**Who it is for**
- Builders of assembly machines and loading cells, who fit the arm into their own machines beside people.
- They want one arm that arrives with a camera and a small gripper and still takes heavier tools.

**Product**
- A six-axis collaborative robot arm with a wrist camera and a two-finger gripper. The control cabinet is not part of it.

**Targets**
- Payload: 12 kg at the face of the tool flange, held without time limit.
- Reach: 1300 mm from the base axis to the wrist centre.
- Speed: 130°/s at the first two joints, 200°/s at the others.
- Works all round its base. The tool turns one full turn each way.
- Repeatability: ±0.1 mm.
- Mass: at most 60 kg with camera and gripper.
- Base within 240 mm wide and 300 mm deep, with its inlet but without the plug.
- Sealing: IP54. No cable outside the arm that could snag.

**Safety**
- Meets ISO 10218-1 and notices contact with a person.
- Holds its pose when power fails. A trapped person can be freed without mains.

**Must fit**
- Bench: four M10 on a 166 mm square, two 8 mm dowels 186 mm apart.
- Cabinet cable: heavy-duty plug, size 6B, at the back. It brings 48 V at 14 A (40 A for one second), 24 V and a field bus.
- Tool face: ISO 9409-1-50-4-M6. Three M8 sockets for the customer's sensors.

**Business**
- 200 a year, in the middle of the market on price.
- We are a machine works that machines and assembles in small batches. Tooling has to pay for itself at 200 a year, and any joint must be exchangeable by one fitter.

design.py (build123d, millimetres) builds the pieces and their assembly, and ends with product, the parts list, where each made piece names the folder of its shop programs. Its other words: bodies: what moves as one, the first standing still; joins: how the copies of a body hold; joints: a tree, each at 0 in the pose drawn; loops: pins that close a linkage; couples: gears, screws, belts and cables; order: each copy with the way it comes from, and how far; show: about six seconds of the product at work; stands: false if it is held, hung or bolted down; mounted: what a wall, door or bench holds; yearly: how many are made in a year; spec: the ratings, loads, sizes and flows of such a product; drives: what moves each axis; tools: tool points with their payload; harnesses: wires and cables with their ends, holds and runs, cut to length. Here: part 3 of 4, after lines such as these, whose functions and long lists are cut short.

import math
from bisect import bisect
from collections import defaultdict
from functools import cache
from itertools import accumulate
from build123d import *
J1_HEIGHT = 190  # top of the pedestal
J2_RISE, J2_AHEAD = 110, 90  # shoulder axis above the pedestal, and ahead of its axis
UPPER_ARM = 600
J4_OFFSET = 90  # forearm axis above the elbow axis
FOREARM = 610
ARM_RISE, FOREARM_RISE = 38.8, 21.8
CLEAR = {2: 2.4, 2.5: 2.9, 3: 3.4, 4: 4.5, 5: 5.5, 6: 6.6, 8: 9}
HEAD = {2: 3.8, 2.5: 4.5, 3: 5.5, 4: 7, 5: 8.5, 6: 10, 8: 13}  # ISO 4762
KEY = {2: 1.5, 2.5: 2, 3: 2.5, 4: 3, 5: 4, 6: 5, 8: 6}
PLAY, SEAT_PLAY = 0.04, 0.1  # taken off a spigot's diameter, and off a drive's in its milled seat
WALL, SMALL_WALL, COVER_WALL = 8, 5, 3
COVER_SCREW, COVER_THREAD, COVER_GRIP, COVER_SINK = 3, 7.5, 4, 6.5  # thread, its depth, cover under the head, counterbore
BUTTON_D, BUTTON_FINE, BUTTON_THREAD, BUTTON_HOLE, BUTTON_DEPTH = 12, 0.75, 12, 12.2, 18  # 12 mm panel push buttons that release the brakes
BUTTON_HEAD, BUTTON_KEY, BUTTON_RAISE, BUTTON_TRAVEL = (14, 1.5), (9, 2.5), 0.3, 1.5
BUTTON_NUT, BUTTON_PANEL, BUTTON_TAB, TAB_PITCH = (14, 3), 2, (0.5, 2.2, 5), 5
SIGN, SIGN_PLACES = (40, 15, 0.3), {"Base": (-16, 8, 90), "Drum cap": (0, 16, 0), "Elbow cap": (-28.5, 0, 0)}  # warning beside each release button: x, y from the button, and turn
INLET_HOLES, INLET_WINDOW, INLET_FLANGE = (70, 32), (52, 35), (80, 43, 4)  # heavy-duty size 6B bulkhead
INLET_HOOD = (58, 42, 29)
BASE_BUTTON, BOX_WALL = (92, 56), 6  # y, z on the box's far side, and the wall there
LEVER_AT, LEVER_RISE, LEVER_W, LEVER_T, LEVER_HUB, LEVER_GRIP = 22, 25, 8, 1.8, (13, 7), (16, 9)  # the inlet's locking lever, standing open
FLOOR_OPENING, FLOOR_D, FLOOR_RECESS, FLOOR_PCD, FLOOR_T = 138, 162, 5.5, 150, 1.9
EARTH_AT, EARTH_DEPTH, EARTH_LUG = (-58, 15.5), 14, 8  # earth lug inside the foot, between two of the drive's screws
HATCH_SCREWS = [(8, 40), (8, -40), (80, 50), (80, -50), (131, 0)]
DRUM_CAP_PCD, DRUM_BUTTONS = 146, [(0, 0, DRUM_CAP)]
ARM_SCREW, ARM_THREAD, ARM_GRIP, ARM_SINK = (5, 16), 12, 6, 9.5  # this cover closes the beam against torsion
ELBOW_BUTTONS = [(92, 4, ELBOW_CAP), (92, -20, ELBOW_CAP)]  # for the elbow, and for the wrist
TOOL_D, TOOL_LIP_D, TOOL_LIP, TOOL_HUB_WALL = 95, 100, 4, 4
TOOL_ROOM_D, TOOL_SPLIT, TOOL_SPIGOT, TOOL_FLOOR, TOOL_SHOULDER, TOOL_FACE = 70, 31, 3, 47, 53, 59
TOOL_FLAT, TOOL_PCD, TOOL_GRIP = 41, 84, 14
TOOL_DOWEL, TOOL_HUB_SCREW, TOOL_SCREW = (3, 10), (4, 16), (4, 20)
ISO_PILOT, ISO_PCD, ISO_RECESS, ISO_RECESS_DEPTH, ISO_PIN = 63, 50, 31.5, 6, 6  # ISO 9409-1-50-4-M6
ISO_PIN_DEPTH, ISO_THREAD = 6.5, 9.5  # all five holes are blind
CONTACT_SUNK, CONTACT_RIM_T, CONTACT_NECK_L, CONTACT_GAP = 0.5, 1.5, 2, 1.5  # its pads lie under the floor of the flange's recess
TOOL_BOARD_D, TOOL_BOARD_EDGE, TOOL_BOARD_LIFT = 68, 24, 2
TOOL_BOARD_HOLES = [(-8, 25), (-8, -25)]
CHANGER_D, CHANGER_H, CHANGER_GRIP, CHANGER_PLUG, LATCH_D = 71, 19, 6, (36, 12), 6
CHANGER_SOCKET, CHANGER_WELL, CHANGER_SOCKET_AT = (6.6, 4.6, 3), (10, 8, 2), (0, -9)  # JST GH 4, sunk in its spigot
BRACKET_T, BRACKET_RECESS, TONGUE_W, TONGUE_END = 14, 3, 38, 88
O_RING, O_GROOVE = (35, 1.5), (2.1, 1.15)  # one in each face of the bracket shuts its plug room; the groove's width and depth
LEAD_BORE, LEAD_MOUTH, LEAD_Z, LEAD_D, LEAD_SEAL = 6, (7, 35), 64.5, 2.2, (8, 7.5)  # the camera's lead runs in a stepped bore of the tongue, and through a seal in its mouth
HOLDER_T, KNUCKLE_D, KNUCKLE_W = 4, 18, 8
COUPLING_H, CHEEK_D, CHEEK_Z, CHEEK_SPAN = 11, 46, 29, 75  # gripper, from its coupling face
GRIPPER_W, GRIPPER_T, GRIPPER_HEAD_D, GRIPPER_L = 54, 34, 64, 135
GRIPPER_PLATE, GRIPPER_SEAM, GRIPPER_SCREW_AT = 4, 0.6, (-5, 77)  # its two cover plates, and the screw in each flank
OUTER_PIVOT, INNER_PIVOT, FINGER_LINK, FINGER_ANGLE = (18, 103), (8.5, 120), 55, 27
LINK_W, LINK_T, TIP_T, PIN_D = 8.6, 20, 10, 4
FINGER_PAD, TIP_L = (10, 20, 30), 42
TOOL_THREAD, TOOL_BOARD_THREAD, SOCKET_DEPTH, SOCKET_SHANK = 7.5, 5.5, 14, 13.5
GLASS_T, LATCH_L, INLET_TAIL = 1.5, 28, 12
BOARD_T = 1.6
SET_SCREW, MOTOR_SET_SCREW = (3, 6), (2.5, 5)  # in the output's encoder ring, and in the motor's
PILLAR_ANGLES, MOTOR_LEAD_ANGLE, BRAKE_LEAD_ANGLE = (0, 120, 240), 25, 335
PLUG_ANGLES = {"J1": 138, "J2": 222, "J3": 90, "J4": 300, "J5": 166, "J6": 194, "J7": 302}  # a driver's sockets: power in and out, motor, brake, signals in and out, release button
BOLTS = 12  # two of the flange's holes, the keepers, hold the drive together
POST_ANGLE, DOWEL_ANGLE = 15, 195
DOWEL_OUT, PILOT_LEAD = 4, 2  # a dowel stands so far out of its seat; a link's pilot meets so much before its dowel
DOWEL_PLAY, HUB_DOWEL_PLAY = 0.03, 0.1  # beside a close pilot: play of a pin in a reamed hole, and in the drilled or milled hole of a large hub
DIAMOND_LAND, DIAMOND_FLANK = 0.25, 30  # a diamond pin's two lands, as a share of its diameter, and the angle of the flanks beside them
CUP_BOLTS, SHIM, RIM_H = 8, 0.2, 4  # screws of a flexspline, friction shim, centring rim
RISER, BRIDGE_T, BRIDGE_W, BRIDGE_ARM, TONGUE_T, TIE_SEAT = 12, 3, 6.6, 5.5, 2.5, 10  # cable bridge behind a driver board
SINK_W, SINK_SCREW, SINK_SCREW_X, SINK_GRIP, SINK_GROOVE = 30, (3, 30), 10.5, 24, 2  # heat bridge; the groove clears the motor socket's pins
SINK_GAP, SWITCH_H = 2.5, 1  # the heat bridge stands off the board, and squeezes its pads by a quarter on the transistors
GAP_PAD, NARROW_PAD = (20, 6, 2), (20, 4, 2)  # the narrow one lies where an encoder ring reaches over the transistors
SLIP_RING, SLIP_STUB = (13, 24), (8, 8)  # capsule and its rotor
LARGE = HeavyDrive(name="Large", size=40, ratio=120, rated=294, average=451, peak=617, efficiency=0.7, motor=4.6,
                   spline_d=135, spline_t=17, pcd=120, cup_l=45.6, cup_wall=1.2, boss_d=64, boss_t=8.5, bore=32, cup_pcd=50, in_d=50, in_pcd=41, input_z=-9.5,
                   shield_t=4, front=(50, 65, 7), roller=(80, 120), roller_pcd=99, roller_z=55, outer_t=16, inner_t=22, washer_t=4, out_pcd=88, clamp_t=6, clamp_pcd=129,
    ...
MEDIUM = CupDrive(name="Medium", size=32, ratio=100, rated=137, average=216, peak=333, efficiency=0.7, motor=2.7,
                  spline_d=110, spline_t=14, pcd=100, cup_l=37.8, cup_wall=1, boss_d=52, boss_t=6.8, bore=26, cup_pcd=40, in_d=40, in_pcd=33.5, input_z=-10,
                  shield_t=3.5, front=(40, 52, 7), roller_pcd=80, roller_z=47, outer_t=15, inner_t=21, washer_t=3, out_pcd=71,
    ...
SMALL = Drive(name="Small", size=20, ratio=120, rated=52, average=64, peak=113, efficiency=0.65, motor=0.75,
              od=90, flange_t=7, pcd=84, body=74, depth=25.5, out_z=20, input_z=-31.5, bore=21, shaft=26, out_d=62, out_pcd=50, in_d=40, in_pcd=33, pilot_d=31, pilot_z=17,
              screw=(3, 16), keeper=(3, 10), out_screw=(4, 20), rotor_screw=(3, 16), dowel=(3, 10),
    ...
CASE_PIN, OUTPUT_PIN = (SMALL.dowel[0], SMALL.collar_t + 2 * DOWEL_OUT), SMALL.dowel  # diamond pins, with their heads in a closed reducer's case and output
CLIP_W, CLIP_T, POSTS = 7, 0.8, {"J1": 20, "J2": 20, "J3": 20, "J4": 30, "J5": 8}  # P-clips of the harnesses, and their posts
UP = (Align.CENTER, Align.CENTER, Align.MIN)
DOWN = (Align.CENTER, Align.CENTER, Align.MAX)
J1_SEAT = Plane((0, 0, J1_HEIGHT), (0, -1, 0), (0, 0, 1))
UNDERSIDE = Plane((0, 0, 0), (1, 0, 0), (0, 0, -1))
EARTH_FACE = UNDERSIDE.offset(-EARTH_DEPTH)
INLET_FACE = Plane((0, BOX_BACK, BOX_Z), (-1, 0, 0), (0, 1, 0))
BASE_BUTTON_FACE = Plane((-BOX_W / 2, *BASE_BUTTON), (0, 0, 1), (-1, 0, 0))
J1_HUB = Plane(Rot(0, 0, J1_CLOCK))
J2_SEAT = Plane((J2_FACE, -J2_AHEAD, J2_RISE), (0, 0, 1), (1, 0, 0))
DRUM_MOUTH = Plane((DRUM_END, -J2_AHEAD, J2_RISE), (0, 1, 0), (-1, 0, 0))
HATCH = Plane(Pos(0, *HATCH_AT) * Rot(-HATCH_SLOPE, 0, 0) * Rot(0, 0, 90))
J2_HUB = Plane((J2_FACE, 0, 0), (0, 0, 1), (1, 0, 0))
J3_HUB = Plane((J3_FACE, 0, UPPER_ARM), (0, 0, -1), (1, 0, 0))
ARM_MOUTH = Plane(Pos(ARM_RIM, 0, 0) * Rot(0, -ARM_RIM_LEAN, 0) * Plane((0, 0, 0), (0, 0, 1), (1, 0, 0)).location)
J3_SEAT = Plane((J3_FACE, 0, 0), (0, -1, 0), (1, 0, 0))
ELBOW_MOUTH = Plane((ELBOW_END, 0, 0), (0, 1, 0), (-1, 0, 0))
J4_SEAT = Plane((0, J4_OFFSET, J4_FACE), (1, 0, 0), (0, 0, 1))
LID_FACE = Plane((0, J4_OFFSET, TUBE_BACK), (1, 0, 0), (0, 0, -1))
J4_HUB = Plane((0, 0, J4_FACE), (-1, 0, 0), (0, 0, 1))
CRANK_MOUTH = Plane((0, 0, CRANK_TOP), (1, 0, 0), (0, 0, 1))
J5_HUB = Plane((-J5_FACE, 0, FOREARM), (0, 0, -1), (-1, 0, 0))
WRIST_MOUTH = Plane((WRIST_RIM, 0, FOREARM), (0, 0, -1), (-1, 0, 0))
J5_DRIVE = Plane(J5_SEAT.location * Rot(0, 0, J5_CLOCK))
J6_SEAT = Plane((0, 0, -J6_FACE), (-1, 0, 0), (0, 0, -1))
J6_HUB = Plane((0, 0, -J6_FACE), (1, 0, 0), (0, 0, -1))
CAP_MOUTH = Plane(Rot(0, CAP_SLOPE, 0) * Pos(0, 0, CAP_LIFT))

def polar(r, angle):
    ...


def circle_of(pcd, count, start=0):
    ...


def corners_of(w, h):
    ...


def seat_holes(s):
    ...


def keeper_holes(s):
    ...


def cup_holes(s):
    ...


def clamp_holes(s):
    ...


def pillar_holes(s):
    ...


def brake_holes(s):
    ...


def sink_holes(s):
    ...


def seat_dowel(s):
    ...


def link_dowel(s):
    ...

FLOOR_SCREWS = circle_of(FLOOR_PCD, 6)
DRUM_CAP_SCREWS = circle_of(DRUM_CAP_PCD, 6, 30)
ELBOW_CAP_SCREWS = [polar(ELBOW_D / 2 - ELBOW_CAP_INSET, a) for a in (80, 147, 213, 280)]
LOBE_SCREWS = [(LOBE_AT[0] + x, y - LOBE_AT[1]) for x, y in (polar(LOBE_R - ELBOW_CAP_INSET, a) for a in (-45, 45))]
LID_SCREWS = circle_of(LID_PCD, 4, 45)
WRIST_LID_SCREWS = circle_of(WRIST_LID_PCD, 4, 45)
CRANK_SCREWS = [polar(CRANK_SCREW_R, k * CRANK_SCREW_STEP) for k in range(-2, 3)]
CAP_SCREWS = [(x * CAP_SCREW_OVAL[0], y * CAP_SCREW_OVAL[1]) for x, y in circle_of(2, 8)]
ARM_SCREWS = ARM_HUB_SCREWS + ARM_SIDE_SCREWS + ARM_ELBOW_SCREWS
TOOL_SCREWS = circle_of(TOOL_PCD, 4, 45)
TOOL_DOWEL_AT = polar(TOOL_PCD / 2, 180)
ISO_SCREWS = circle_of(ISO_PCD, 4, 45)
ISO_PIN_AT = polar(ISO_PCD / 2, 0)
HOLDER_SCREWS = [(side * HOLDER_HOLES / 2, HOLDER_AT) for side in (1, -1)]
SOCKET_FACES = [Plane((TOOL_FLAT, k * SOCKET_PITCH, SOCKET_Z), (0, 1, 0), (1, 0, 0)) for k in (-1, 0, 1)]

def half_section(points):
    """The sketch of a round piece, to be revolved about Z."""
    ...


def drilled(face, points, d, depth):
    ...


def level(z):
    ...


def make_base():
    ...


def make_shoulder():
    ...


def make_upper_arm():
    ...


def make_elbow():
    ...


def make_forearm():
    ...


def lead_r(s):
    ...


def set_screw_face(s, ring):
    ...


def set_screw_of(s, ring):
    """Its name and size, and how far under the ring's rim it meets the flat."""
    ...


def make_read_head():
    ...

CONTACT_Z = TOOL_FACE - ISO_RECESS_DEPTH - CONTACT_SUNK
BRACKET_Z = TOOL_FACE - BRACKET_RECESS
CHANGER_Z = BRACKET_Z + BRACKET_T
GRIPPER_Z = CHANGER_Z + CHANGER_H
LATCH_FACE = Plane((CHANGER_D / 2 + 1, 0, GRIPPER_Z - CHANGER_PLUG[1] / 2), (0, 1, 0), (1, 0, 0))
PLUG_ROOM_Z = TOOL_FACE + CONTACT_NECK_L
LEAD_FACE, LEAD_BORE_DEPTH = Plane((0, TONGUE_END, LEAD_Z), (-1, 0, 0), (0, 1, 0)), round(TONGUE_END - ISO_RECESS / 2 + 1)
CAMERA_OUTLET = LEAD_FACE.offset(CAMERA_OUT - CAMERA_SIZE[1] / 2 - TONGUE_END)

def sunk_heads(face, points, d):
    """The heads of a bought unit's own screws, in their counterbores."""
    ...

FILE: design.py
def make_gripper_body():
    head = GRIPPER_L - GRIPPER_HEAD_D / 2
    with BuildPart() as body:
        with BuildSketch(Plane.XZ) as side:
            with Locations((0, COUPLING_H + 3)):
                RectangleRounded(GRIPPER_W, head, 14, align=(Align.CENTER, Align.MIN))
            with Locations((0, head)):
                Circle(GRIPPER_HEAD_D / 2)
            fillet([v for v in side.vertices() if head - 25 < v.Y < head - 10], 30)
        extrude(amount=GRIPPER_T / 2, both=True)
        fillet([e for f in body.faces().filter_by(Axis.Y) for e in f.edges()], 2.5)
        for hand in (1, -1):
            with BuildSketch(Plane.XZ.offset(hand * (GRIPPER_T / 2 - GRIPPER_PLATE))):  # seam of a cover plate
                add(offset(side.sketch_local, 1, mode=Mode.PRIVATE))
                offset(side.sketch_local, -GRIPPER_SEAM, mode=Mode.SUBTRACT)
            extrude(amount=GRIPPER_SEAM / 2, both=True, mode=Mode.SUBTRACT)
            sunk_heads(Plane((hand * GRIPPER_W / 2, 0, 0), (0, hand, 0), (hand, 0, 0)), [GRIPPER_SCREW_AT], 2)
        with Locations((0, 0, OUTER_PIVOT[1] - OUTER_PIVOT[0] - 1)):  # the fingers swing between the two cover plates
            Box(GRIPPER_HEAD_D + 2, LINK_T + 0.2, GRIPPER_L, align=UP, mode=Mode.SUBTRACT)
        drilled(Plane.XZ.offset(GRIPPER_T / 2), [(side * x, z) for x, z in (OUTER_PIVOT, INNER_PIVOT) for side in (1, -1)], PIN_D + 0.06, GRIPPER_T)
    return body.part


def make_finger_link(sector=0):
    """A link of a finger's parallelogram, along z from its pivot; the driven one carries a gear sector."""
    with BuildPart() as link:
        with BuildSketch(Plane.XZ), Locations((0, FINGER_LINK / 2)):
            SlotCenterToCenter(FINGER_LINK, LINK_W, rotation=90)
        extrude(amount=LINK_T / 2, both=True)
        Cylinder(PIN_D / 2, GRIPPER_T - 2, rotation=(90, 0, 0))
        if sector:
            with BuildSketch(Plane.XZ):
                Circle(sector - 0.4)
                Polygon((0, 0), *(polar(2 * sector, a) for a in (172, 217, 262)), align=None, mode=Mode.INTERSECT)
            extrude(amount=TIP_T / 2, both=True)
        with Locations((0, 0, FINGER_LINK)):
            Box(2 * LINK_W, TIP_T + 0.2, 44, mode=Mode.SUBTRACT)
        drilled(Plane.XZ.offset(LINK_T / 2), [(0, FINGER_LINK)], PIN_D + 0.06, LINK_T)
    return link.part


def make_finger_tip():
    """From the inner link's pin; the pad lies toward -x."""
    outer = (OUTER_PIVOT[0] - INNER_PIVOT[0], OUTER_PIVOT[1] - INNER_PIVOT[1])
    with BuildPart() as tip:
        with BuildSketch(Plane.XZ):
            SlotCenterPoint((outer[0] / 2, outer[1] / 2), outer, LINK_W + 1)
            with Locations((FINGER_PAD[0] - INNER_PIVOT[0], 0)):
                Rectangle(4.5, TIP_L - 2, align=(Align.MIN, Align.MIN))
        extrude(amount=TIP_T / 2, both=True)
        with Locations((0, 0, 0), (outer[0], 0, outer[1])):
            Cylinder(PIN_D / 2, LINK_T, rotation=(90, 0, 0))
        drilled(Plane.YZ.offset(FINGER_PAD[0]), [(0, TIP_L - 10), (0, TIP_L - 20)], 3, 6)
    return tip.part


def make_finger_pad():
    thick, wide, long = FINGER_PAD
    with BuildPart() as pad:
        with BuildSketch(Plane.YZ.offset(-INNER_PIVOT[0])) as face:
            with Locations((0, TIP_L - long / 2)):
                Rectangle(wide, long)
            fillet(face.vertices().group_by(Axis.Y)[-1], 8)
            fillet(face.vertices().group_by(Axis.Y)[0], 3)
        extrude(amount=thick)
    return pad.part


# ---- Inlet and standard parts ----
def make_inlet():  # heavy-duty bulkhead housing, size 6B, with its insert and locking lever
    w, h, deep = INLET_HOOD
    with BuildPart() as inlet:
        with BuildSketch():
            RectangleRounded(*INLET_FLANGE[:2], 4)
        extrude(amount=INLET_FLANGE[2])
        with BuildSketch():
            RectangleRounded(w, h, 5)
        extrude(amount=deep)
        with BuildSketch(level(deep)):
            RectangleRounded(w - 6, h - 6, 3)
            with GridLocations(8, 9, 5, 2):
                Circle(1.25, mode=Mode.SUBTRACT)
        extrude(amount=-10, mode=Mode.SUBTRACT)
        Box(INLET_WINDOW[0] - 8, INLET_WINDOW[1] - 6, INLET_TAIL, align=DOWN)
        with BuildSketch(level(LEVER_AT)):
            RectangleRounded(w + 2 * LEVER_T + 1, 2 * LEVER_RISE, 6)
            RectangleRounded(w + 1, 2 * (LEVER_RISE - LEVER_T), 6 - LEVER_T, mode=Mode.SUBTRACT)
            split(bisect_by=Plane.ZX)
            with Locations((0, LEVER_RISE + LEVER_GRIP[1] / 2 - 1)):
                RectangleRounded(*LEVER_GRIP, 3)
        extrude(amount=LEVER_W / 2, both=True)
        with Locations(*[Plane((side * w / 2, 0, LEVER_AT), z_dir=(side, 0, 0)) for side in (1, -1)]):
            Cylinder(LEVER_HUB[0] / 2, LEVER_HUB[1], align=UP)
        drilled(level(INLET_FLANGE[2]), corners_of(*INLET_HOLES), CLEAR[4], INLET_FLANGE[2])
    return inlet.part


def make_release_switch():
    with BuildPart() as switch:
        Cylinder(BUTTON_HEAD[0] / 2, BUTTON_HEAD[1], align=UP)
        chamfer(switch.edges().sort_by(Axis.Z)[-1], 0.8)
        Cylinder(BUTTON_D / 2, BUTTON_THREAD, align=DOWN)
        Cylinder(BUTTON_D / 2 - 1, BUTTON_DEPTH, align=DOWN)
        with Locations((0, 0, -BUTTON_DEPTH)), GridLocations(TAB_PITCH, 0, 2, 1):
            Box(*BUTTON_TAB, align=DOWN)
        with Locations((0, 0, 2 - BUTTON_DEPTH - BUTTON_TAB[2])):
            Cylinder(0.6, BUTTON_D, rotation=(0, 90, 0), mode=Mode.SUBTRACT)
        drilled(level(BUTTON_HEAD[1]), [(0, 0)], BUTTON_KEY[0] + 2 * SEAT_PLAY, BUTTON_KEY[1] + BUTTON_TRAVEL + SEAT_PLAY)
    return switch.part


def make_release_button():  # its spring and contacts stay undrawn
    with BuildPart() as button:
        with Locations((0, 0, BUTTON_HEAD[1] + BUTTON_RAISE)):
            Cylinder(BUTTON_KEY[0] / 2, BUTTON_KEY[1] + BUTTON_RAISE, align=DOWN)
        fillet(button.edges().sort_by(Axis.Z)[-1], 0.25)
    return button.part


def make_release_switch_nut():
    with BuildPart() as nut:
        with BuildSketch(level(-BUTTON_PANEL)):
            RegularPolygon(BUTTON_NUT[0] / 2, 6, major_radius=False)
            Circle(BUTTON_D / 2 + PLAY, mode=Mode.SUBTRACT)
        extrude(amount=-BUTTON_NUT[1])
    return nut.part


def make_release_sign():  # its print stays undrawn
    with BuildPart() as sign:
        with BuildSketch():
            RectangleRounded(*SIGN[:2], 2)
        extrude(amount=SIGN[2])
    return sign.part


def make_screw(d, length):  # ISO 4762
    with BuildPart() as screw:
        revolve(half_section([(0, -length), (d / 2, -length, 0.12 * d), (d / 2, 0), (HEAD[d] / 2, 0), (HEAD[d] / 2, d, 0.1 * d), (0, d)]), Axis.Z)
        with BuildSketch(level(d)):
            RegularPolygon(KEY[d] / 2, 6, major_radius=False)
        extrude(amount=-0.55 * d, mode=Mode.SUBTRACT)
    return screw.part


def make_set_screw(d, length):  # ISO 4026
    with BuildPart() as screw:
        revolve(half_section([(0, -length), (d / 2, -length, 0.12 * d), (d / 2, 0), (0, 0)]), Axis.Z)
        with BuildSketch():
            RegularPolygon(d / 4, 6, major_radius=False)
        extrude(amount=-0.7 * d, mode=Mode.SUBTRACT)
    return screw.part


def make_pillar(length):  # hexagon standoff M3, male and female
    with BuildPart() as pillar:
        with BuildSketch():
            RegularPolygon(2.75, 6, major_radius=False, rotation=30)
        extrude(amount=length)
        Cylinder(1.5, 6, align=DOWN)
        drilled(level(length), [(0, 0)], 3, 7)
    return pillar.part


def clip_reach(bore):
    return bore / 2 + CLIP_T + 3.5


def make_cable_clip(bore):
    with BuildPart() as clip:
        with BuildSketch(Plane.YZ), Locations((-clip_reach(bore), CLIP_T)):
            Circle(bore / 2 + CLIP_T)
            Rectangle(clip_reach(bore) + CLIP_W / 2, 2 * CLIP_T, align=(Align.MIN, Align.CENTER))
            Circle(bore / 2, mode=Mode.SUBTRACT)
        extrude(amount=CLIP_W / 2, both=True)
        drilled(level(2 * CLIP_T), [(0, 0)], CLEAR[3], 2 * CLIP_T)
    return clip.part


def make_dowel(d, length):  # ISO 2338
    with BuildPart() as dowel:
        Cylinder(d / 2, length, align=UP)
        chamfer(dowel.edges().filter_by(GeomType.CIRCLE), 0.1 * d)
    return dowel.part


def make_diamond_pin(d, length):
    """Its round shank lies under z = 0. The head above it bears along y, and is relieved along x."""
    slope = math.tan(math.radians(DIAMOND_FLANK))
    side = d * (slope + DIAMOND_LAND) / 2
    with BuildSketch() as diamond:
        Polygon((side, 0), (0, side / slope), (-side, 0), (0, -side / slope), align=None)
        Circle((d - DOWEL_PLAY) / 2, mode=Mode.INTERSECT)
    with BuildPart() as pin:
        add(Pos(0, 0, DOWEL_OUT - length) * make_dowel(d, length))
        with BuildSketch():
            Circle(d)
            add(diamond.sketch, mode=Mode.SUBTRACT)
        extrude(amount=DOWEL_OUT, mode=Mode.SUBTRACT)
    return pin.part


# ---- Where the links stand ----
SHOULDER_AT = Pos(0, 0, J1_HEIGHT)
ARM_AT = SHOULDER_AT * Pos(0, -J2_AHEAD, J2_RISE) * Rot(ARM_RISE - 90, 0, 0)
ELBOW_AT = Pos((ARM_AT * Pos(0, 0, UPPER_ARM)).position) * Rot(90 - FOREARM_RISE, 0, 0)
FOREARM_AT = ELBOW_AT * Pos(0, J4_OFFSET, 0)
WRIST_AT = Pos((FOREARM_AT * Pos(0, 0, FOREARM)).position)
TOOL_AT = WRIST_AT * J6_HUB.location
GRIPPER_AT = TOOL_AT * Pos(0, 0, GRIPPER_Z)
FLIP = Rot(180, 0, 0)

# joint: drive, the link that houses it and its seat there, the link on its output and its hub there
DRIVES = {
    "J1": (LARGE, "base", J1_SEAT.location, "shoulder", SHOULDER_AT * J1_HUB.location),
    "J2": (LARGE, "shoulder", SHOULDER_AT * J2_SEAT.location, "upper arm", ARM_AT * J2_HUB.location),
    "J3": (MEDIUM, "elbow", ELBOW_AT * J3_SEAT.location, "upper arm", ARM_AT * J3_HUB.location),
    "J4": (SMALL, "elbow", ELBOW_AT * J4_SEAT.location, "forearm", FOREARM_AT * J4_HUB.location),
    "J5": (SMALL, "wrist", WRIST_AT * J5_DRIVE.location, "forearm", FOREARM_AT * J5_HUB.location),
    "J6": (SMALL, "wrist", WRIST_AT * J6_SEAT.location, "tool", TOOL_AT),
}
PLACES, BODIES, JOINS, ORDER, BUTTON_JOINTS, NAMED = defaultdict(list), defaultdict(list), [], [], [], {}


def point(place, *xyz):
    return [round(v, 3) for v in (place * Pos(*xyz)).position]


def way(place, x=0, y=0, z=1):
    return [round(v, 6) for v in (place * Pos(x, y, z)).position - place.position]


def put(piece, body, *places):
    """Notes where copies of a piece stand and what they move with, and gives their names."""
    names = [f"{piece}-{len(PLACES[piece]) + k + 1}" for k in range(len(places))]
    PLACES[piece] += places
    BODIES[body] += names
    return names


def step(names, place=None, travel=0):
    """One step of the order: the copies come along the place's z axis, from below if travel is negative."""
    return {"put": names, "from": way(place, z=math.copysign(1, travel)), "travel": abs(travel)} if travel else {"put": names}


def screws(size, body, place, points, travel=20):
    return step(put(f"Screw M{size[0]}x{size[1]}", body, *[place * Pos(*p) for p in points]), place, size[1] + travel)


def rear_screws(size, body, place, z, points):
    return screws(size, body, place * Pos(0, 0, z) * FLIP, [(x, -y) for x, y in points], 50)


def group(name, *steps):
    ORDER.append({"group": name, "steps": list(steps)})
    return ["@" + name]


def join(a, b, how):
    JOINS.extend([name, b[0], how] for name in a)
    return a


def drive_at(joint):
    s, _, seat, _, _ = DRIVES[joint]
    return seat * Pos(0, 0, s.lift)


def put_diamond(size, body, place, up=True):
    """A diamond pin is pressed in with its relief toward the drive's axis, so that it clocks and only the pilot centres."""
    return put("Diamond pin {}x{}".format(*size), body, place * Rot(0, 0, DOWEL_ANGLE) * (Pos() if up else FLIP))


def fit_drive(joint):
    """Builds one drive on the bench, from its output back, and gives the steps that slide it into its housing and screw it down."""
    s, fixed, _, driven, hub = DRIVES[joint]
    at, out, rotor, far = drive_at(joint), hub * Pos(0, 0, s.lift), f"{joint} rotor", round(s.tube_top - s.tube_end)

    def part(piece, body, *places):
        NAMED[joint, piece] = put(f"{s.name} {piece}", body, *(places or [at]))
        return NAMED[joint, piece]

    shaft, housing, flange = part("rotor shaft", rotor), part("motor housing", fixed), part("output flange", driven, out)
    board = part("driver board", fixed, at * Pos(0, 0, s.board_z) * FLIP)
    rear, steady, coils = at * Pos(0, 0, s.wall_z - s.bearing[2]), at * Pos(0, 0, s.steady_z), at * Rot(0, 0, MOTOR_LEAD_ANGLE)
    seal = [step(join(part("tube seal", rotor, steady * Pos(0, 0, -s.tube_seal[1] - 1)), shaft, "press"), at, 25)] if s.sunk else []
    rotor_set = group(f"{joint} rotor set", step(shaft), step(join(part("motor rotor", rotor), shaft, "glue"), at, -80), *seal,
                      step(join(part("tube bearing outer ring", rotor, steady), shaft, "press") + part("tube bearing inner ring", driven, steady), at, 20))
    stator = join(part("stator stack", fixed), housing, "glue") + part("stator winding", fixed, coils * Pos(0, 0, s.stack_top), coils * Pos(0, 0, s.stack_z) * FLIP)
    if s.sunk:
        dowel = "Dowel {}x{}".format(*s.dowel)
        seat_pin = put(dowel, fixed, at * Pos(*seat_dowel(s), -s.collar_t - DOWEL_OUT))
        link_pin = put(dowel, driven, out * Pos(*link_dowel(s), s.spigot_top - PILOT_LEAD - s.dowel[1]))
    else:  # both heads go into the closed reducer
        seat_pin = put_diamond(CASE_PIN, fixed, at * Pos(*seat_dowel(s)))
        link_pin = put_diamond(OUTPUT_PIN, driven, out * Pos(*link_dowel(s), s.out_z), up=False)
    stator_set = group(f"{joint} stator set", step(housing), step(stator, at, 90), step(join(seat_pin, housing, "press"), at, 25))
    # While the tube's bond cures, a jig on the flange's pilot and face centres its far end within 0.02
    output_set = group(f"{joint} output set", step(flange), step(join(part("cable tube", driven, coils), flange, "glue"), at, -50),
                       step(join(part("cable bush", driven, out), flange, "press"), at, 15),
                       step(join(link_pin, flange, "press"), at, 20))
    heads = join(put("Encoder read head", fixed, at * Pos(s.reader_r, 0, s.board_z), at * Pos(s.reader_r, 0, s.board_z - BOARD_T) * FLIP), board, "solder")
    board_set = group(f"{joint} board set", step(board), step(heads[:1], at, 10), step(heads[1:], at, -10))
    if s.sunk:
        case, output, cam = part("circular spline", fixed), part("flexspline", driven, out), part("wave generator", rotor)
        shims = part("friction shim", driven, out * Pos(0, 0, s.roller_z if s.clamped else s.out_z - SHIM), out * Pos(0, 0, s.cup_z))
        shield, front, sink = part("front shield", fixed), at * Pos(0, 0, s.front_z), part("heat bridge", fixed)
        if s.clamped:
            clamps = [step(part("outer clamp", fixed), at, 20), screws(s.clamp_screw, fixed, at * Pos(0, 0, s.flange_t + s.clamp_t), clamp_holes(s)),
                      step(output_set, at, far), step(shims[:1], at, -far), step(part("inner clamp", driven, out), at, -far)]
        else:
            clamps = [step(shims[:1], at, 20), step(output_set, at, far)]
        roller = Pos(0, 0, s.roller_z if s.clamped else 0)
        gear = [step(part("bearing housing", fixed)), step(part("roller outer ring", fixed, at * roller) + part("roller inner ring", driven, out * roller), at, 20),
                *clamps, *(step(names, at, -far) for names in (shims[1:], output, part("cup washer", driven, out))),
                rear_screws(s.cup_screw, driven, out, s.washer_z, cup_holes(s)), *(step(names, at, -far) for names in (case, cam, shield)),
                step(join(part("front bearing inner ring", rotor, front), cam, "press") + join(part("front bearing outer ring", fixed, front), shield, "glue"), at, -far),
                step(join(part("snap ring", fixed), shield, "snap"), at, -far)]
        high, low = (at * Pos(0, s.plug_r + side * s.switch_row, s.board_z + SWITCH_H) for side in (1, -1))
        pads = put("Gap pad", fixed, high) + (put("Gap pad", fixed, low) if s is LARGE else put("Narrow gap pad", fixed, low * Pos(0, (GAP_PAD[1] - NARROW_PAD[1]) / 2)))
        cooling = [step(sink, at, -50), rear_screws(SINK_SCREW, fixed, at, s.back_z - SINK_GRIP, sink_holes(s)), step(join(pads, sink, "glue"), at, -20)]
    else:
        case, output, cam = part("reducer housing", fixed), part("reducer output", driven, out), part("reducer input", rotor)
        gear, cooling = [step(case + output + cam), step(output_set, at, far)], []
    NAMED[joint, "gear"], bridge = (case, output, cam), part("cable bridge", fixed)
    if s.clamped:
        keepers, bolts = rear_screws(s.keeper, fixed, at, -s.keeper_grip, keeper_holes(s)), rear_screws(s.screw, fixed, at, -s.collar_t - s.seat_grip, seat_holes(s))
    else:
        keepers, bolts = (screws(size, fixed, at * Pos(0, 0, s.flange_t), holes) for size, holes in ((s.keeper, keeper_holes(s)), (s.screw, seat_holes(s))))
    drive = group(f"{joint} drive", *gear, step(rotor_set, at, -far), rear_screws(s.rotor_screw, rotor, at, s.drum_z, circle_of(s.in_pcd, 6)),
                  step(join(part("rear bearing inner ring", rotor, rear), shaft, "press") + part("rear bearing outer ring", fixed, rear), at, -70),
                  step(stator_set, at, -far), keepers,
                  step(part("brake body", fixed) + part("brake disc", rotor), at, -50),  # the disc floats on its hub
                  rear_screws(s.brake_screw, fixed, at, s.back_z - s.brake_grip, brake_holes(s)),
                  step(part("ring spacer", rotor), at, -30), step(part("motor encoder ring", rotor), at, -25), set_screw(s, "motor", rotor, at),
                  pillars(s, fixed, at, s.pillar, s.back_z), *cooling,
                  step(board_set, at, -30), pillars(s, fixed, at, RISER, s.board_z - BOARD_T),
                  step(part("output encoder ring", driven, coils), at, -25), set_screw(s, "output", driven, coils), *(fit_slip_ring(joint) if driven == "tool" else []),
                  step(bridge, at, -20), rear_screws((3, 8), fixed, at, s.bridge_z - BRIDGE_T, pillar_holes(s)))
    return [step(drive, at, far + 20), bolts]


def pillars(s, body, at, length, z):
    return step(put(f"Pillar M3x{length}", body, *[at * Rot(0, 0, a) * Pos(s.pillar_r, 0, z) * FLIP for a in PILLAR_ANGLES]), at, -40)


def set_screw(s, ring, body, at):
    """It holds an encoder ring against its stop, and bears on the flat."""
    name, size, depth = set_screw_of(s, ring)
    place = at * set_screw_face(s, ring).offset(size[1] - depth).location
    return step(put(name, body, place), place, 12)


def fit_slip_ring(joint):
    """The capsule is bonded into the cable tube, and its rotor to the tongue of the cable bridge with a bead of silicone."""
    s, fixed, _, driven, _ = DRIVES[joint]
    place = drive_at(joint) * Pos(0, 0, s.tube_end)
    return [step(join(put("Slip ring body", driven, place), NAMED[joint, "cable tube"], "glue")
                 + join(put("Slip ring rotor", fixed, place), NAMED[joint, "cable bridge"], "glue"), place, -40)]


def seal_hub(joint, link):
    s, _, _, driven, hub = DRIVES[joint]
    return step(join(put(f"{s.name} joint seal", driven, hub), link, "snap"), hub, -30)


def clip_at(joint):
    s, hub = DRIVES[joint][0], DRIVES[joint][4]
    return hub * Pos(*polar(s.post_r, POST_ANGLE), s.hub_z + s.hub_wall + POSTS[joint])


def bolt_hub(joint):
    s, _, _, driven, hub = DRIVES[joint]
    return screws(s.out_screw, driven, hub * Pos(0, 0, s.hub_z + s.hub_wall), circle_of(s.out_pcd, BOLTS), 150)


def clip_harness(*joints):
    """Posts go into the driven links, and the harness is threaded. Only then is each clip bent round it and screwed down."""
    posts, clips = [], []
    for joint in joints:
        s, _, _, driven, hub = DRIVES[joint]
        post = put(f"Pillar M3x{POSTS[joint]}", driven, hub * Rot(0, 0, POST_ANGLE) * Pos(s.post_r, 0, s.hub_z + s.hub_wall))
        clip, screw = put(f"Clip {s.bundle}", driven, clip_at(joint)), screws((3, 8), driven, clip_at(joint), [(0, 0, 2 * CLIP_T)], 150)
        NAMED[joint, "post"], NAMED[joint, "clip"], NAMED[joint, "clip screw"] = post[0], clip[0], screw["put"][0]
        posts.append(step(post, hub, 160))
        clips += [step(clip, hub, 40), screw]
    return posts + clips


def fit_buttons(name, body, places, wall):
    """Release buttons in a wall, each with its nut behind and its sign beside it."""
    NAMED[name, "buttons"], NAMED[name, "button places"] = put("Release switch", body, *places), places
    nuts, keys = put("Release switch nut", body, *[place * Pos(0, 0, BUTTON_PANEL - wall) for place in places]), []
    for place in places:
        key = f"release {len(PLACES['Release button']) + 1}"
        keys += put("Release button", key, place)
        BUTTON_JOINTS.append({"name": key, "type": "slide", "on": body, "moves": key, "at": point(place, 0, 0, BUTTON_HEAD[1]), "axis": way(place, z=-1), "range": [0, BUTTON_TRAVEL]})
    x, y, turn = SIGN_PLACES[name]
    signs = join(put("Release sign", body, *[place * Pos(x, y, 0) * Rot(0, 0, turn) for place in places]), [f"{name}-1"], "glue")
    return [step(NAMED[name, "buttons"] + keys, places[0], 30), step(nuts, places[0], -25), step(signs, places[0], 15)]


def fit_cover(piece, body, place, points, buttons=()):
    cover = put(piece, body, place)
    if buttons:
        cover = group(f"{piece.lower()} set", step(cover), *fit_buttons(piece, body, [place * Pos(*p) for p in buttons], COVER_WALL))
    return [step(put(f"{piece} gasket", body, place), place, 30), step(cover, place, 30), screws((COVER_SCREW, 10), body, place * Pos(0, 0, COVER_GRIP), points, 50)]


def then(*steps):
    ORDER.extend(steps)


# ---- Order of assembly, from the base out ----
# All cap screws are class 12.9 with a locking patch
# Inlet, floor plate, arm cover, tool flange, tool sockets, the circular splines with their rims, and both faces of each motor housing's flange are bedded in liquid sealant
INLET_AT, FLOOR_AT = INLET_FACE.location, UNDERSIDE.offset(-FLOOR_RECESS).location
then(step(put("Base", "base", Pos())))
then(*fit_drive("J1"))
then(*fit_buttons("Base", "base", [BASE_BUTTON_FACE.location], BOX_WALL))
then(step(put("Inlet", "base", INLET_AT), INLET_AT, 30), screws((4, 10), "base", INLET_AT * Pos(0, 0, INLET_FLANGE[2]), corners_of(*INLET_HOLES)))
EARTH_SCREW = screws((4, 8), "base", EARTH_FACE.offset(0.8).location, [EARTH_AT])
then(EARTH_SCREW)
link = put("Shoulder", "shoulder", SHOULDER_AT)
then(step(group("shoulder set", step(link), seal_hub("J1", link)), SHOULDER_AT, 60), bolt_hub("J1"))
then(*fit_drive("J2"), *clip_harness("J1"))
link = put("Upper arm", "upper arm", ARM_AT)
then(step(group("upper arm set", step(link), seal_hub("J2", link), seal_hub("J3", link)), drive_at("J2"), 60), bolt_hub("J2"))
then(step(group("elbow set", step(put("Elbow", "elbow", ELBOW_AT)), *fit_drive("J3"), *fit_drive("J4")), drive_at("J3"), -60), bolt_hub("J3"))
then(*clip_harness("J2", "J3"))
link = put("Forearm", "forearm", FOREARM_AT)
then(step(group("forearm set", step(link), seal_hub("J4", link), seal_hub("J5", link)), drive_at("J4"), 60), bolt_hub("J4"))
then(step(group("wrist set", step(put("Wrist", "wrist", WRIST_AT)), *fit_drive("J5"), *fit_drive("J6")), drive_at("J5"), -60), bolt_hub("J5"))
then(*clip_harness("J4", "J5"))
link = put("Tool hub", "tool", TOOL_AT)
pin = put("Dowel {}x{}".format(*TOOL_DOWEL), "tool", TOOL_AT * Pos(*TOOL_DOWEL_AT, TOOL_SPLIT + TOOL_SPIGOT - 1 - TOOL_DOWEL[1]))
HUB_SCREWS = screws(TOOL_HUB_SCREW, "tool", TOOL_AT * Pos(0, 0, SMALL.hub_z + TOOL_HUB_WALL), circle_of(SMALL.out_pcd, BOLTS))
then(step(group("tool hub set", step(link), seal_hub("J6", link), step(join(pin, link, "press"), TOOL_AT, 20)), TOOL_AT, 50), HUB_SCREWS)
TOOL_BOARD_Z, SOCKETS_AT = TOOL_FLOOR - TOOL_BOARD_LIFT, [TOOL_AT * face.location for face in SOCKET_FACES]
SOCKETS = put("Tool socket", "tool", *SOCKETS_AT[:2]) + put("Serial socket", "tool", SOCKETS_AT[2])
then(step(group("tool flange set", step(put("Tool flange", "tool", TOOL_AT)),
                step(join(put("Contact pads", "tool", TOOL_AT), ["Tool flange-1"], "glue"), TOOL_AT, 15),
                step(put("Board spacer", "tool", *[TOOL_AT * Pos(*p, TOOL_BOARD_Z) for p in TOOL_BOARD_HOLES]), TOOL_AT, -30),
                step(put("Tool board", "tool", TOOL_AT * Pos(0, 0, TOOL_BOARD_Z) * FLIP), TOOL_AT, -30),
                rear_screws((2.5, 8), "tool", TOOL_AT, TOOL_BOARD_Z - BOARD_T, TOOL_BOARD_HOLES),
                step(SOCKETS, SOCKETS_AT[0], 20)), TOOL_AT, 30),
     screws(TOOL_SCREW, "tool", TOOL_AT * Pos(0, 0, TOOL_SPLIT + TOOL_GRIP), TOOL_SCREWS))
then(step(put("Floor plate", "base", FLOOR_AT), FLOOR_AT, 20), screws((COVER_SCREW, 8), "base", FLOOR_AT * Pos(0, 0, FLOOR_T), FLOOR_SCREWS))

COVER_AT = ARM_AT * ARM_MOUTH.location
then(*fit_cover("Shoulder hatch", "shoulder", SHOULDER_AT * HATCH.location, HATCH_SCREWS),
     *fit_cover("Drum cap", "shoulder", SHOULDER_AT * DRUM_MOUTH.location, DRUM_CAP_SCREWS, DRUM_BUTTONS),
     step(put("Arm cover", "upper arm", COVER_AT), COVER_AT, 30), screws(ARM_SCREW, "upper arm", COVER_AT * Pos(0, 0, ARM_GRIP), ARM_SCREWS, 50),
     step(join(put("Shoulder ring", "upper arm", COVER_AT) + put("Elbow ring", "upper arm", COVER_AT), ["Arm cover-1"], "glue"), COVER_AT, 25),
     *fit_cover("Elbow cap", "elbow", ELBOW_AT * ELBOW_MOUTH.location, ELBOW_CAP_SCREWS + LOBE_SCREWS, ELBOW_BUTTONS),
     *fit_cover("Tube lid", "elbow", ELBOW_AT * LID_FACE.location, LID_SCREWS),
     *fit_cover("Crank cover", "forearm", FOREARM_AT * CRANK_MOUTH.location, CRANK_SCREWS),
     *fit_cover("Wrist lid", "forearm", FOREARM_AT * WRIST_MOUTH.location, WRIST_LID_SCREWS),
     *fit_cover("Wrist cap", "wrist", WRIST_AT * CAP_MOUTH.location, CAP_SCREWS))
bracket, LEAD_AT = put("Camera bracket", "tool", TOOL_AT), TOOL_AT * LEAD_FACE.location
then(step(put("Dowel 6x22", "tool", TOOL_AT * Pos(*ISO_PIN_AT, TOOL_FACE - ISO_PIN_DEPTH)), TOOL_AT, 20),
     step(group("camera set", step(bracket), step(join(put("Contact pins", "tool", TOOL_AT), bracket, "glue"), TOOL_AT, -15),
                step(join(put("Lead seal", "tool", LEAD_AT), bracket, "press"), LEAD_AT, 15),
                step(put("Camera", "tool", TOOL_AT) + put("Camera glass", "tool", TOOL_AT), LEAD_AT, 40), rear_screws((4, 12), "tool", TOOL_AT, BRACKET_Z - HOLDER_T, HOLDER_SCREWS),
                step(put("O-ring", "tool", TOOL_AT * Pos(0, 0, TOOL_FACE + O_GROOVE[1] / 2)), TOOL_AT, -15)), TOOL_AT, 30),
     step(put("O-ring", "tool", TOOL_AT * Pos(0, 0, CHANGER_Z - O_GROOVE[1] / 2)), TOOL_AT, 15),
     step(put("Changer", "tool", TOOL_AT), TOOL_AT, 20), screws((6, 25), "tool", TOOL_AT * Pos(0, 0, CHANGER_Z + CHANGER_GRIP), ISO_SCREWS))
FINGERS = {"right": GRIPPER_AT, "left": GRIPPER_AT * Rot(0, 0, 180)}
FINGER_SWING = Pos(polar(FINGER_LINK, FINGER_ANGLE)[1], 0, polar(FINGER_LINK, FINGER_ANGLE)[0])
OUTER_AT, INNER_AT = Pos(OUTER_PIVOT[0], 0, OUTER_PIVOT[1]), Pos(INNER_PIVOT[0], 0, INNER_PIVOT[1])
gripper = put("Gripper mount", "tool", GRIPPER_AT) + put("Gripper body", "tool", GRIPPER_AT)
for hand, finger in FINGERS.items():
    gripper += put("Finger drive link", f"{hand} drive link", finger * OUTER_AT * Rot(0, FINGER_ANGLE, 0))
    gripper += put("Finger guide link", f"{hand} guide link", finger * INNER_AT * Rot(0, FINGER_ANGLE, 0))
    gripper += put("Finger tip", f"{hand} tip", finger * INNER_AT * FINGER_SWING) + put("Finger pad", f"{hand} tip", finger * INNER_AT * FINGER_SWING)
# The latch is a sprung button that comes inside the changer, and snaps shut behind the gripper
then(step(gripper, TOOL_AT, 30), step(put("Changer latch", "tool", TOOL_AT * LATCH_FACE.location), TOOL_AT * LATCH_FACE.location, 40))

# ---- Wiring ----
# Rails, all from the control cabinet through the inlet:
#   +48V, 14 A (40 A for a second), for the six bridges; fused 16 A, time-lag. The controller plans each move within that power.
#     The cabinet's braking chopper, set to 51 V, lies on the arm's side of the contactors.
#   +24V_SAFE, 2.7 A, for the brake coils and the gate drivers; fused 4 A.
#   +24V, 1.3 A, for logic, encoders, tool sockets and gripper; fused 2 A. It stays on after a stop.
#   +24V_FREE, 1 A, for the release buttons; fused 2 A. It is dead until a key switch connects the cabinet's battery, and so works without mains.
# The pendant's stop button brakes the arm by its motors, and a safety relay then opens two contactors in series in +48V and +24V_SAFE.
# So the bridges go dead and the brakes fall shut whatever a driver's controller or brake transistor does.
# To free a person, a brake opens for as long as its release button is held, with the bridges dead and without any controller; the link is held up meanwhile.
# The first three joints have a button each, on their board's J7. A fourth, on the elbow's board, passes +24V_FREE on to the three brakes of the wrist.
# The elbow's driver fuses +48V again for the thinner wires of the wrist (10 A, time-lag), and the tool board +24V for its leads (1 A).
# Each motor hangs on J3 of its joint's driver board and each brake on J4; both encoder heads are soldered to that board.
# +48V enters a board at J1 and goes on from J2; the other rails and the bus enter at J5 and go on from J6. The tool board ends the chain.
# The camera has an Ethernet pair in the same bundle, which passes the drivers by. Both cross the last axis through the slip ring.
# Harnesses come finished and tested: their plugs pass the cable tubes one after the other.
# A joint is turned to its zero marks, the middle of its travel, before its clip is closed. No wire then twists by more than 1020 degrees a metre.
POWER_NETS, SIGNAL_NETS, BRAKE_NETS = ["GND", "+48V"], ["GND", "+24V_FREE", "CANL", "+24V", "+24V_SAFE", "CANH"], ["COIL", "BRAKE"]
BUTTON_NETS, CAMERA_NETS = ["+24V_FREE", "FREE", "+24V_FREE", "WRIST_FREE"], ["CAMERA_P", "CAMERA_N"]
TOOL_NETS, GRIPPER_NETS = ["+24V", "GND", "CANH", "CANL"], ["+24V", "GND", "RS485A", "RS485B"]
SOCKET_NETS = [["+24V", f"{kind}2", "GND", f"{kind}1", *more] for kind, more in (("DO", []), ("DI", []), ("AI", GRIPPER_NETS[2:]))]  # IEC 60947-5-2
SOCKET_COLOURS, TOOL_COLOURS = ("brown", "white", "blue", "black", "grey", "pink"), ("orange", "grey", "yellow", "green", "blue", "white")
FEED, WRIST_FEED = "AWG12", "1.5 mm2"
ENTRY, ONWARD = ("J1", "J5"), ("J2", "J6")
HARNESSES = []


def phase_nets(s):
    return list("UVW" if s is SMALL else "UVWUVW")


def about(place, r, angle, z):
    return point(place, *polar(r, angle), z)


def plug(joint, ref):
    return {"board": NAMED[joint, "driver board"][0], "ref": ref}


def plug_z(s):
    """Where the wires leave a board's tallest plug."""
    return s.board_z - BOARD_T - (18 if s is SMALL else 28)


def harness(name, after, ends, runs, wires=(), cables=(), holds=None):
    HARNESSES.append({"name": name, "after": after, "ends": ends, "holds": holds or {}, "runs": runs, "wires": list(wires), "cables": list(cables)})


def pair(a, b, nets, pins, colours):
    return {"kind": "2x0.14 twisted pair robot cable", "d": 1.6, "from": a, "to": b,
            "cores": [[net, str(first), str(second), colour, 0.25 if nets is CAMERA_NETS else 0.05] for net, (first, second), colour in zip(nets, pins, colours)]}


def camera_pair(a, b):
    return pair(a, b, CAMERA_NETS, [(1, 1), (2, 2)], TOOL_COLOURS[4:])


def chain(name, after, ends, runs, feed, amps, holds=None, rail="+48V", free="+24V_FREE"):
    """One link of the chain: +48V from a to c, the other rails and the bus from b to d, the camera from e to f. A rail has another name across a fuse or button."""
    power, logic, safe = amps
    wires = [["GND", "a.1", "c.1", f"{feed} PTFE flex black", power], [rail, "a.2", "c.2", f"{feed} PTFE flex red", power]]
    wires += [[free if pin == 2 else SIGNAL_NETS[pin - 1], f"b.{pin}", f"d.{pin}", f"AWG{size} PTFE flex {colour}", load]
              for pin, size, colour, load in ((1, 20, "grey", round(logic + safe, 1)), (4, 22, "orange", logic), (2, 22, "brown", 1), (5, 22, "violet", safe))]
    cups = {"mm2": 1.5} if feed == WRIST_FEED else {}  # what the solder cups of an XT30 take
    ends = {end: what | (cups if end in "ac" else {}) for end, what in zip("abcdef", ends)}
    bus = pair("b", "d", ["CANH", "CANL"], [(6, 6), (3, 3)], TOOL_COLOURS[2:])
    harness(name, after, ends, runs, wires, [bus, camera_pair("e", "f")] if "e" in ends else [bus], holds)


def plugs(joint, refs):
    return [{**plug(joint, ref), "keyed": "in and out are told by colour"} for ref in refs]


def behind(joint, ref, clear):
    s = DRIVES[joint][0]
    return about(drive_at(joint), s.chain_r, PLUG_ANGLES[ref], plug_z(s) - clear)


def loop(joint, ref, z=None):
    """From a plug of the joint's board in a half circle to the axis."""
    s, at = DRIVES[joint][0], drive_at(joint)
    return [about(at, s.chain_r / 2 + dr, PLUG_ANGLES[ref], (z or s.tongue_end) - 2 - dz) for dr, dz in (polar(s.chain_r / 2, a) for a in (45, 90, 135))]


def holds_of(*joints):
    """Each joint holds the chain at both sides: by a tie on its cable bridge, and by a clip in its driven link."""
    holds = {}
    for joint in joints:
        s, at = DRIVES[joint][0], drive_at(joint)
        eye = clip_at(joint) * Pos(0, -clip_reach(s.bundle), CLIP_T)
        holds[f"{joint} tie"] = {"tie": NAMED[joint, "cable bridge"][0], "at": point(at, 0, 0, s.tongue_end + TIE_SEAT / 2), "along": way(at)}
        holds[f"{joint} clip"] = {"by": NAMED[joint, "clip"], "at": point(eye), "along": way(eye, 1, 0, 0), "after": NAMED[joint, "clip screw"]}
    return holds


def through(joint):
    """Along the cable tube, and round the bend toward the clip."""
    s, at, hub = DRIVES[joint][0], drive_at(joint), DRIVES[joint][4]
    return [point(at, 0, 0, s.tube_end), point(at), point(hub, 0, 0, s.lift + s.tube_top), point(hub, s.post_r / 5, 0, s.hub_z + s.hub_wall + POSTS[joint] * 0.6)]


def crossing(joint, ends, refs, *lengths):
    """The runs from a board's two plugs through its joint."""
    return [*([end, length, *loop(joint, ref), f"{joint} tie"] for end, ref, length in zip(ends, refs, lengths)), [f"{joint} tie", lengths[2], *through(joint), f"{joint} clip"]]


def inline(place, side, on, mates, kind="Nano-Fit 2"):
    """One half of a plug pair that lies along the place's z axis."""
    return {"by": kind, "at": point(place), "out": way(place, z=side), "row": way(place, 1, 0, 0), "on": on, "mates": mates}


for joint, (s, *_) in DRIVES.items():
    at, top, last = drive_at(joint), s.board_z - BOARD_T, NAMED[joint, "cable bridge"][0]
    wire, amps, *lengths = {LARGE: ("AWG14", 13, 130, 60), MEDIUM: ("AWG18", 9, 125, 55), SMALL: ("AWG18", 7, 100, 50)}[s]
    for name, ref, on, angle, r, z, crest, wires in (
            ("motor", "J3", NAMED[joint, "stator winding"][1], MOTOR_LEAD_ANGLE, lead_r(s), s.stack_z - s.overhang, plug_z(s) - s.plug_r / 2,
             [(net, f"{wire} PTFE {colour}", amps) for net, colour in zip(phase_nets(s), ("yellow", "green", "blue") * 2)]),
            ("brake", "J4", NAMED[joint, "brake body"][0], BRAKE_LEAD_ANGLE, s.brake_d / 2 + 3, s.back_z - s.brake_l, top - 11 - s.plug_r / 3,
             [(net, f"AWG22 PTFE {colour}", 0.5) for net, colour in zip(BRAKE_NETS, ("red", "black"))])):
        lead = {"on": on, "by": "lead", "at": about(at, r, angle, z), "out": way(at, z=-1), "row": way(at, *polar(1, angle + 90), 0), "pitch": 0.8}
        route = [about(at, lead_r(s), angle, top - 3), about(at, (lead_r(s) + s.plug_r) / 2 - 2, (angle + PLUG_ANGLES[ref]) / 2, crest)]
        harness(f"{joint} {name} lead", last, {"a": lead, "b": {**plug(joint, ref), "fitted_in_place": name == "motor"}}, [["a", lengths.pop(0), *route, "b"]],
                [[net, f"a.{k}", f"b.{k}", kind, load] for k, (net, kind, load) in enumerate(wires, 1)])


def inlet_end(x, y, **more):
    return {"on": "Inlet-1", "by": "ferrule", "at": point(INLET_AT, x, y, -INLET_TAIL), "out": way(INLET_AT, z=-1), "row": way(INLET_AT, 1, 0, 0)} | more


IN_BASE, IN_SHOULDER, IN_ELBOW, IN_WRIST = EARTH_SCREW["put"][0], *(NAMED[joint, "post"] for joint in ("J1", "J3", "J5"))
ALONG_FOREARM = [point(FOREARM_AT, x, 0, z) for x, z in ((-65, 214), (-105, 250), (-125, 370), (-150, 500), (-162, 540), (-166, 558))]
SHOULDER_PAIR, ELBOW_PAIR = SHOULDER_AT * Pos(-35, -115, 45) * Rot(0, -90, 0), ELBOW_AT * Pos(-50, 51, -40) * Rot(-74, 0, 0)  # the camera's plug pairs, stuck to the walls
WRIST_PAIR = WRIST_AT * Pos(-20, 40, -22) * Rot(0, 135, 0)
chain("Inlet to J1", IN_BASE, [inlet_end(-12, 7, pitch=8), inlet_end(-8, -7, pitch=3.5), *plugs("J1", ENTRY)],
      [["a", 110, [14, 72, 44], [22, 48, 20], "c"], ["b", 90, [6, 72, 34], [8, 50, 30], "d"]], FEED, (14, 1.3, 2.7))
harness("Earth", IN_BASE, {"a": inlet_end(18, -9), "b": {"on": IN_BASE, "by": "ring M4", "at": point(EARTH_FACE.location, *EARTH_AT), "out": [0.6, 0.8, 0], "row": [0, 0, -1]}},
        [["a", 133, [-20, 65, 32], [-32, 36, 16], "b"]], [["PE", "a.1", "b.1", "4 mm2 flex green-yellow"]])
chain("J1 to J2", IN_SHOULDER, [*plugs("J1", ONWARD), *plugs("J2", ENTRY), inlet_end(10, 5, pitch=3.5), inline(SHOULDER_PAIR, -1, "Shoulder-1", "J2 to J3.e")],
      [*crossing("J1", "ab", ONWARD, 70, 85, 265), ["e", 130, [-6, 50, 32], [-2, 16, 28], "J1 tie"], ["J1 clip", 100, point(SHOULDER_AT, -15, -90, 68), "f"],
       *(["J1 clip", length, point(SHOULDER_AT, -40, -65, 84), point(SHOULDER_AT, -36, -95, 82), behind("J2", ref, 12), end] for end, ref, length in zip("cd", ENTRY, (115, 125)))],
      FEED, (14, 1.3, 2.2), holds_of("J1"))
chain("J2 to J3", IN_ELBOW, [*plugs("J2", ONWARD), *plugs("J3", ENTRY), inline(SHOULDER_PAIR, 1, "Shoulder-1", "J1 to J2.f"), inline(ELBOW_PAIR, -1, "Elbow-1", "J4 to J5.e")],
      [*crossing("J2", "ab", ONWARD, 70, 85, 265), {"via": ["J2 clip", 545, point(ARM_AT, 200, 0, UPPER_ARM / 2), "J3 clip"], "cover": "braid"}, *crossing("J3", "cd", ENTRY, 58, 75, 240),
       ["e", 135, point(SHOULDER_AT, -65, -110, 75), "J2 tie"], ["J3 tie", 80, point(ELBOW_AT, -56, 8, -16), "f"]], FEED, (12, 1.2, 1.6), holds_of("J2", "J3"))
chain("J3 to J4", IN_ELBOW, plugs("J3", ONWARD) + plugs("J4", ENTRY),
      [[first, length, behind("J3", out, 6), point(ELBOW_AT, -60, 52, 0), point(ELBOW_AT, -40, 85, 8), behind("J4", ref, 14), last]
       for first, length, out, ref, last in zip("ab", (145, 145), ONWARD, ENTRY, "cd")], WRIST_FEED, (8, 1.2, 1.1), rail="+48V_OUT>+48V", free="WRIST_FREE>+24V_FREE")
chain("J5 to J6", IN_WRIST, plugs("J5", ONWARD) + plugs("J6", ENTRY),
      [[first, 125, behind("J5", out, 14), behind("J6", ref, 24), last] for first, out, ref, last in zip("ab", ONWARD, ENTRY, "cd")], WRIST_FEED, (7, 1.1, 0.4))
chain("J4 to J5", IN_WRIST, [*plugs("J4", ONWARD), *plugs("J5", ENTRY), inline(ELBOW_PAIR, 1, "Elbow-1", "J2 to J3.f"), inline(WRIST_PAIR, -1, "Wrist-1", "J6 to slip ring.c")],
      [*crossing("J4", "ab", ONWARD, 85, 95, 213), {"via": ["J4 clip", 445, *ALONG_FOREARM, "J5 clip"], "cover": "braid"}, *crossing("J5", "cd", ENTRY, 85, 95, 196),
       ["e", 105, point(ELBOW_AT, -20, 90, -20), "J4 tie"], ["J5 tie", 105, point(WRIST_AT, 12, 18, 6), point(WRIST_AT, -25, 30, 4), "f"]], WRIST_FEED, (8, 1.1, 0.8), holds_of("J4", "J5"))


def twisted(*via):
    return {"via": list(via), "cover": "twisted"}


def release_leads(joint, name, after, to_tie, *runs):
    """From a driver's J7 to its buttons. Leads to a cover are tied to the cable bridge first, and have slack to lift the cover off."""
    s, at = DRIVES[joint][0], drive_at(joint)
    tabs = {f"s{k}": {"on": switch, "by": "solder", "at": point(place, 0, 0, -BUTTON_DEPTH - BUTTON_TAB[2]), "out": way(place, z=-1), "row": way(place, 1, 0, 0), "pitch": TAB_PITCH}
            for k, (switch, place) in enumerate(zip(NAMED[name, "buttons"], NAMED[name, "button places"]))}
    ways, holds = [twisted("tie" if to_tie else "a", *run, end) for end, run in zip(tabs, runs)], {}
    if to_tie:
        holds["tie"] = {"tie": NAMED[joint, "cable bridge"][0], "at": point(at, s.pillar_r - 2 * BRIDGE_W, 0, s.bridge_z - BRIDGE_T - 2), "along": way(at, 1, 0, 0)}
        ways.insert(0, twisted("a", to_tie, about(at, s.pillar_r, BRAKE_LEAD_ANGLE, s.tongue_end), "tie"))
    harness(f"{joint} release", after, {"a": plug(joint, "J7"), **tabs}, ways,
            [[net, f"a.{k + 1}", f"s{k // 2}.{k % 2 + 1}", f"AWG24 PTFE flex {('brown', 'white')[k % 2]}", 1] for k, net in enumerate(BUTTON_NETS[:2 * len(tabs)])], holds=holds)


release_leads("J1", "Base", IN_BASE, None, [150, [-50, 0, 48], [-42, 50, 55], [-16, 76, 62]])
release_leads("J2", "Drum cap", "Drum cap gasket-1", 70, [175, point(SHOULDER_AT, -30, -100, 160)])
release_leads("J3", "Elbow cap", "Elbow cap gasket-1", 62, *([185, point(ELBOW_AT, -50, -10, 20), point(ELBOW_AT, -60, 25, z), point(ELBOW_AT, -45, 70, z - 16)] for z in (36, 46)))

CAPSULE_AT, CAMERA_PAIR = drive_at("J6") * Pos(0, 0, SMALL.tube_end), TOOL_AT * LEAD_FACE.offset(ISO_RECESS / 2 - TONGUE_END - 2).location


def leads_of(piece, place, z, side):
    return {"on": f"{piece}-1", "by": "lead", "at": point(place, 0, 0, z), "out": way(place, z=side), "row": way(place, 0, 1, 0), "pitch": 0.8}


def tool_wires(nets, first, second, size):
    """The leads of the tool end: 24 V, a bus and the camera's pair."""
    return [[net, a, b, f"{size} PTFE flex {colour}", amps] for net, a, b, colour, amps in zip(nets + CAMERA_NETS, first, second, TOOL_COLOURS, (1, 1, 0.05, 0.05, 0.25, 0.25))]


def pins_of(end, count=6):
    return [f"{end}.{k + 1}" for k in range(count)]


harness("J6 to slip ring", NAMED["J6", "cable bridge"][0],
        {"a": plugs("J6", ONWARD)[1], "b": leads_of("Slip ring rotor", CAPSULE_AT, -SLIP_STUB[1], -1), "c": inline(WRIST_PAIR, 1, "Wrist-1", "J4 to J5.f") | {"after": IN_WRIST}},
        [twisted("a", 70, *loop("J6", "J6", SMALL.bridge_z - BRIDGE_T - TIE_SEAT), "b"), twisted("b", 65, "c")],
        tool_wires(TOOL_NETS, [f"a.{SIGNAL_NETS.index(net) + 1}" for net in TOOL_NETS] + pins_of("c", 2), pins_of("b"), "AWG26"))
harness("Slip ring to tool", HUB_SCREWS["put"][-1], {"a": leads_of("Slip ring body", CAPSULE_AT, SLIP_RING[1], 1), "b": {"board": "Tool board-1", "ref": "J1", "fitted_in_place": True}},
        [twisted("a", 140, point(TOOL_AT), point(TOOL_AT, -4, 0, TOOL_BOARD_Z - 6), "b")], tool_wires(["+24V>+24V_IN", *TOOL_NETS[1:]], pins_of("a"), pins_of("b"), "AWG26"))
SOCKET_PINS = [(net, f"s{k}.{n + 1}", SOCKET_COLOURS[n]) for k, nets in enumerate(SOCKET_NETS) for n, net in enumerate(nets)]
harness("Tool sockets", SOCKETS[0],
        {"a": {"board": "Tool board-1", "ref": "J3", "fitted_in_place": True},
         **{f"s{k}": {"on": SOCKETS[k], "by": "lead", "at": point(place, 0, 0, -SOCKET_SHANK), "out": way(place, z=-1), "pitch": 0.8} for k, place in enumerate(SOCKETS_AT)}},
        [["a", length, f"s{k}"] for k, length in enumerate((23, 12.5, 23))],
        [[net, f"a.{k}", pin, f"AWG28 PTFE {colour}", 0.3] for k, (net, pin, colour) in enumerate(SOCKET_PINS, 1)])
harness("Tool contacts", SOCKETS[0], {"a": {"board": "Tool board-1", "ref": "J2"}, "b": leads_of("Contact pads", TOOL_AT, CONTACT_Z - CONTACT_RIM_T - CONTACT_NECK_L, -1)},
        [twisted("a", 26, about(TOOL_AT, 6, -75, TOOL_BOARD_Z - 3), "b")], tool_wires(GRIPPER_NETS, pins_of("a"), pins_of("b"), "AWG28"))
harness("Gripper", "Contact pins-1",  # a turn of slack lies in the bracket's plug room, so that the changer is plugged before it is set on
        {"a": leads_of("Contact pins", TOOL_AT, PLUG_ROOM_Z, 1), "c": inline(CAMERA_PAIR, -1, bracket[0], "Camera lead.a", "PicoBlade 2"),
         "b": {"on": "Changer-1", "by": "JST GH 4", "at": point(TOOL_AT, *CHANGER_SOCKET_AT, CHANGER_Z), "out": way(TOOL_AT, z=-1), "row": way(TOOL_AT, 1, 0, 0)}},
        [twisted("a", 70, *(about(TOOL_AT, 13, a, LEAD_Z - 1) for a in (20, -35, -90, -145)), "b"), twisted("a", 14, "c")],
        tool_wires(GRIPPER_NETS, pins_of("a"), pins_of("b", 4) + pins_of("c", 2), "AWG28"))
harness("Camera lead", "Camera-1",
        {"a": inline(CAMERA_PAIR, 1, bracket[0], "Gripper.c", "PicoBlade 2") | {"fitted_in_place": True}, "b": leads_of("Camera", TOOL_AT * CAMERA_OUTLET.location, 0, -1)},
        [["a", 80, "b"]], cables=[camera_pair("a", "b") | {"d": LEAD_D}])


def copies(name, shape):
    return [place * shape for place in PLACES[name]]


if __name__ == "__main__":
    assembly = Compound(children=[
        *copies("Base", make_base()),  # Base
        *copies("Encoder read head", make_read_head()),  # Encoder read head
        *copies("Set screw", make_set_screw(*SET_SCREW)),  # Set screw
        *copies("Motor set screw", make_set_screw(*MOTOR_SET_SCREW)),  # Motor set screw
        *copies("Inlet", make_inlet()),  # Inlet
        *copies("Release switch", make_release_switch()),  # Release switch
        *copies("Release button", make_release_button()),  # Release button
        *copies("Release switch nut", make_release_switch_nut()),  # Release switch nut
        *copies("Release sign", make_release_sign()),  # Release sign
        *copies("Shoulder", make_shoulder()),  # Shoulder
        *copies("Upper arm", make_upper_arm()),  # Upper arm
        *copies("Elbow", make_elbow()),  # Elbow
        *copies("Forearm", make_forearm()),  # Forearm
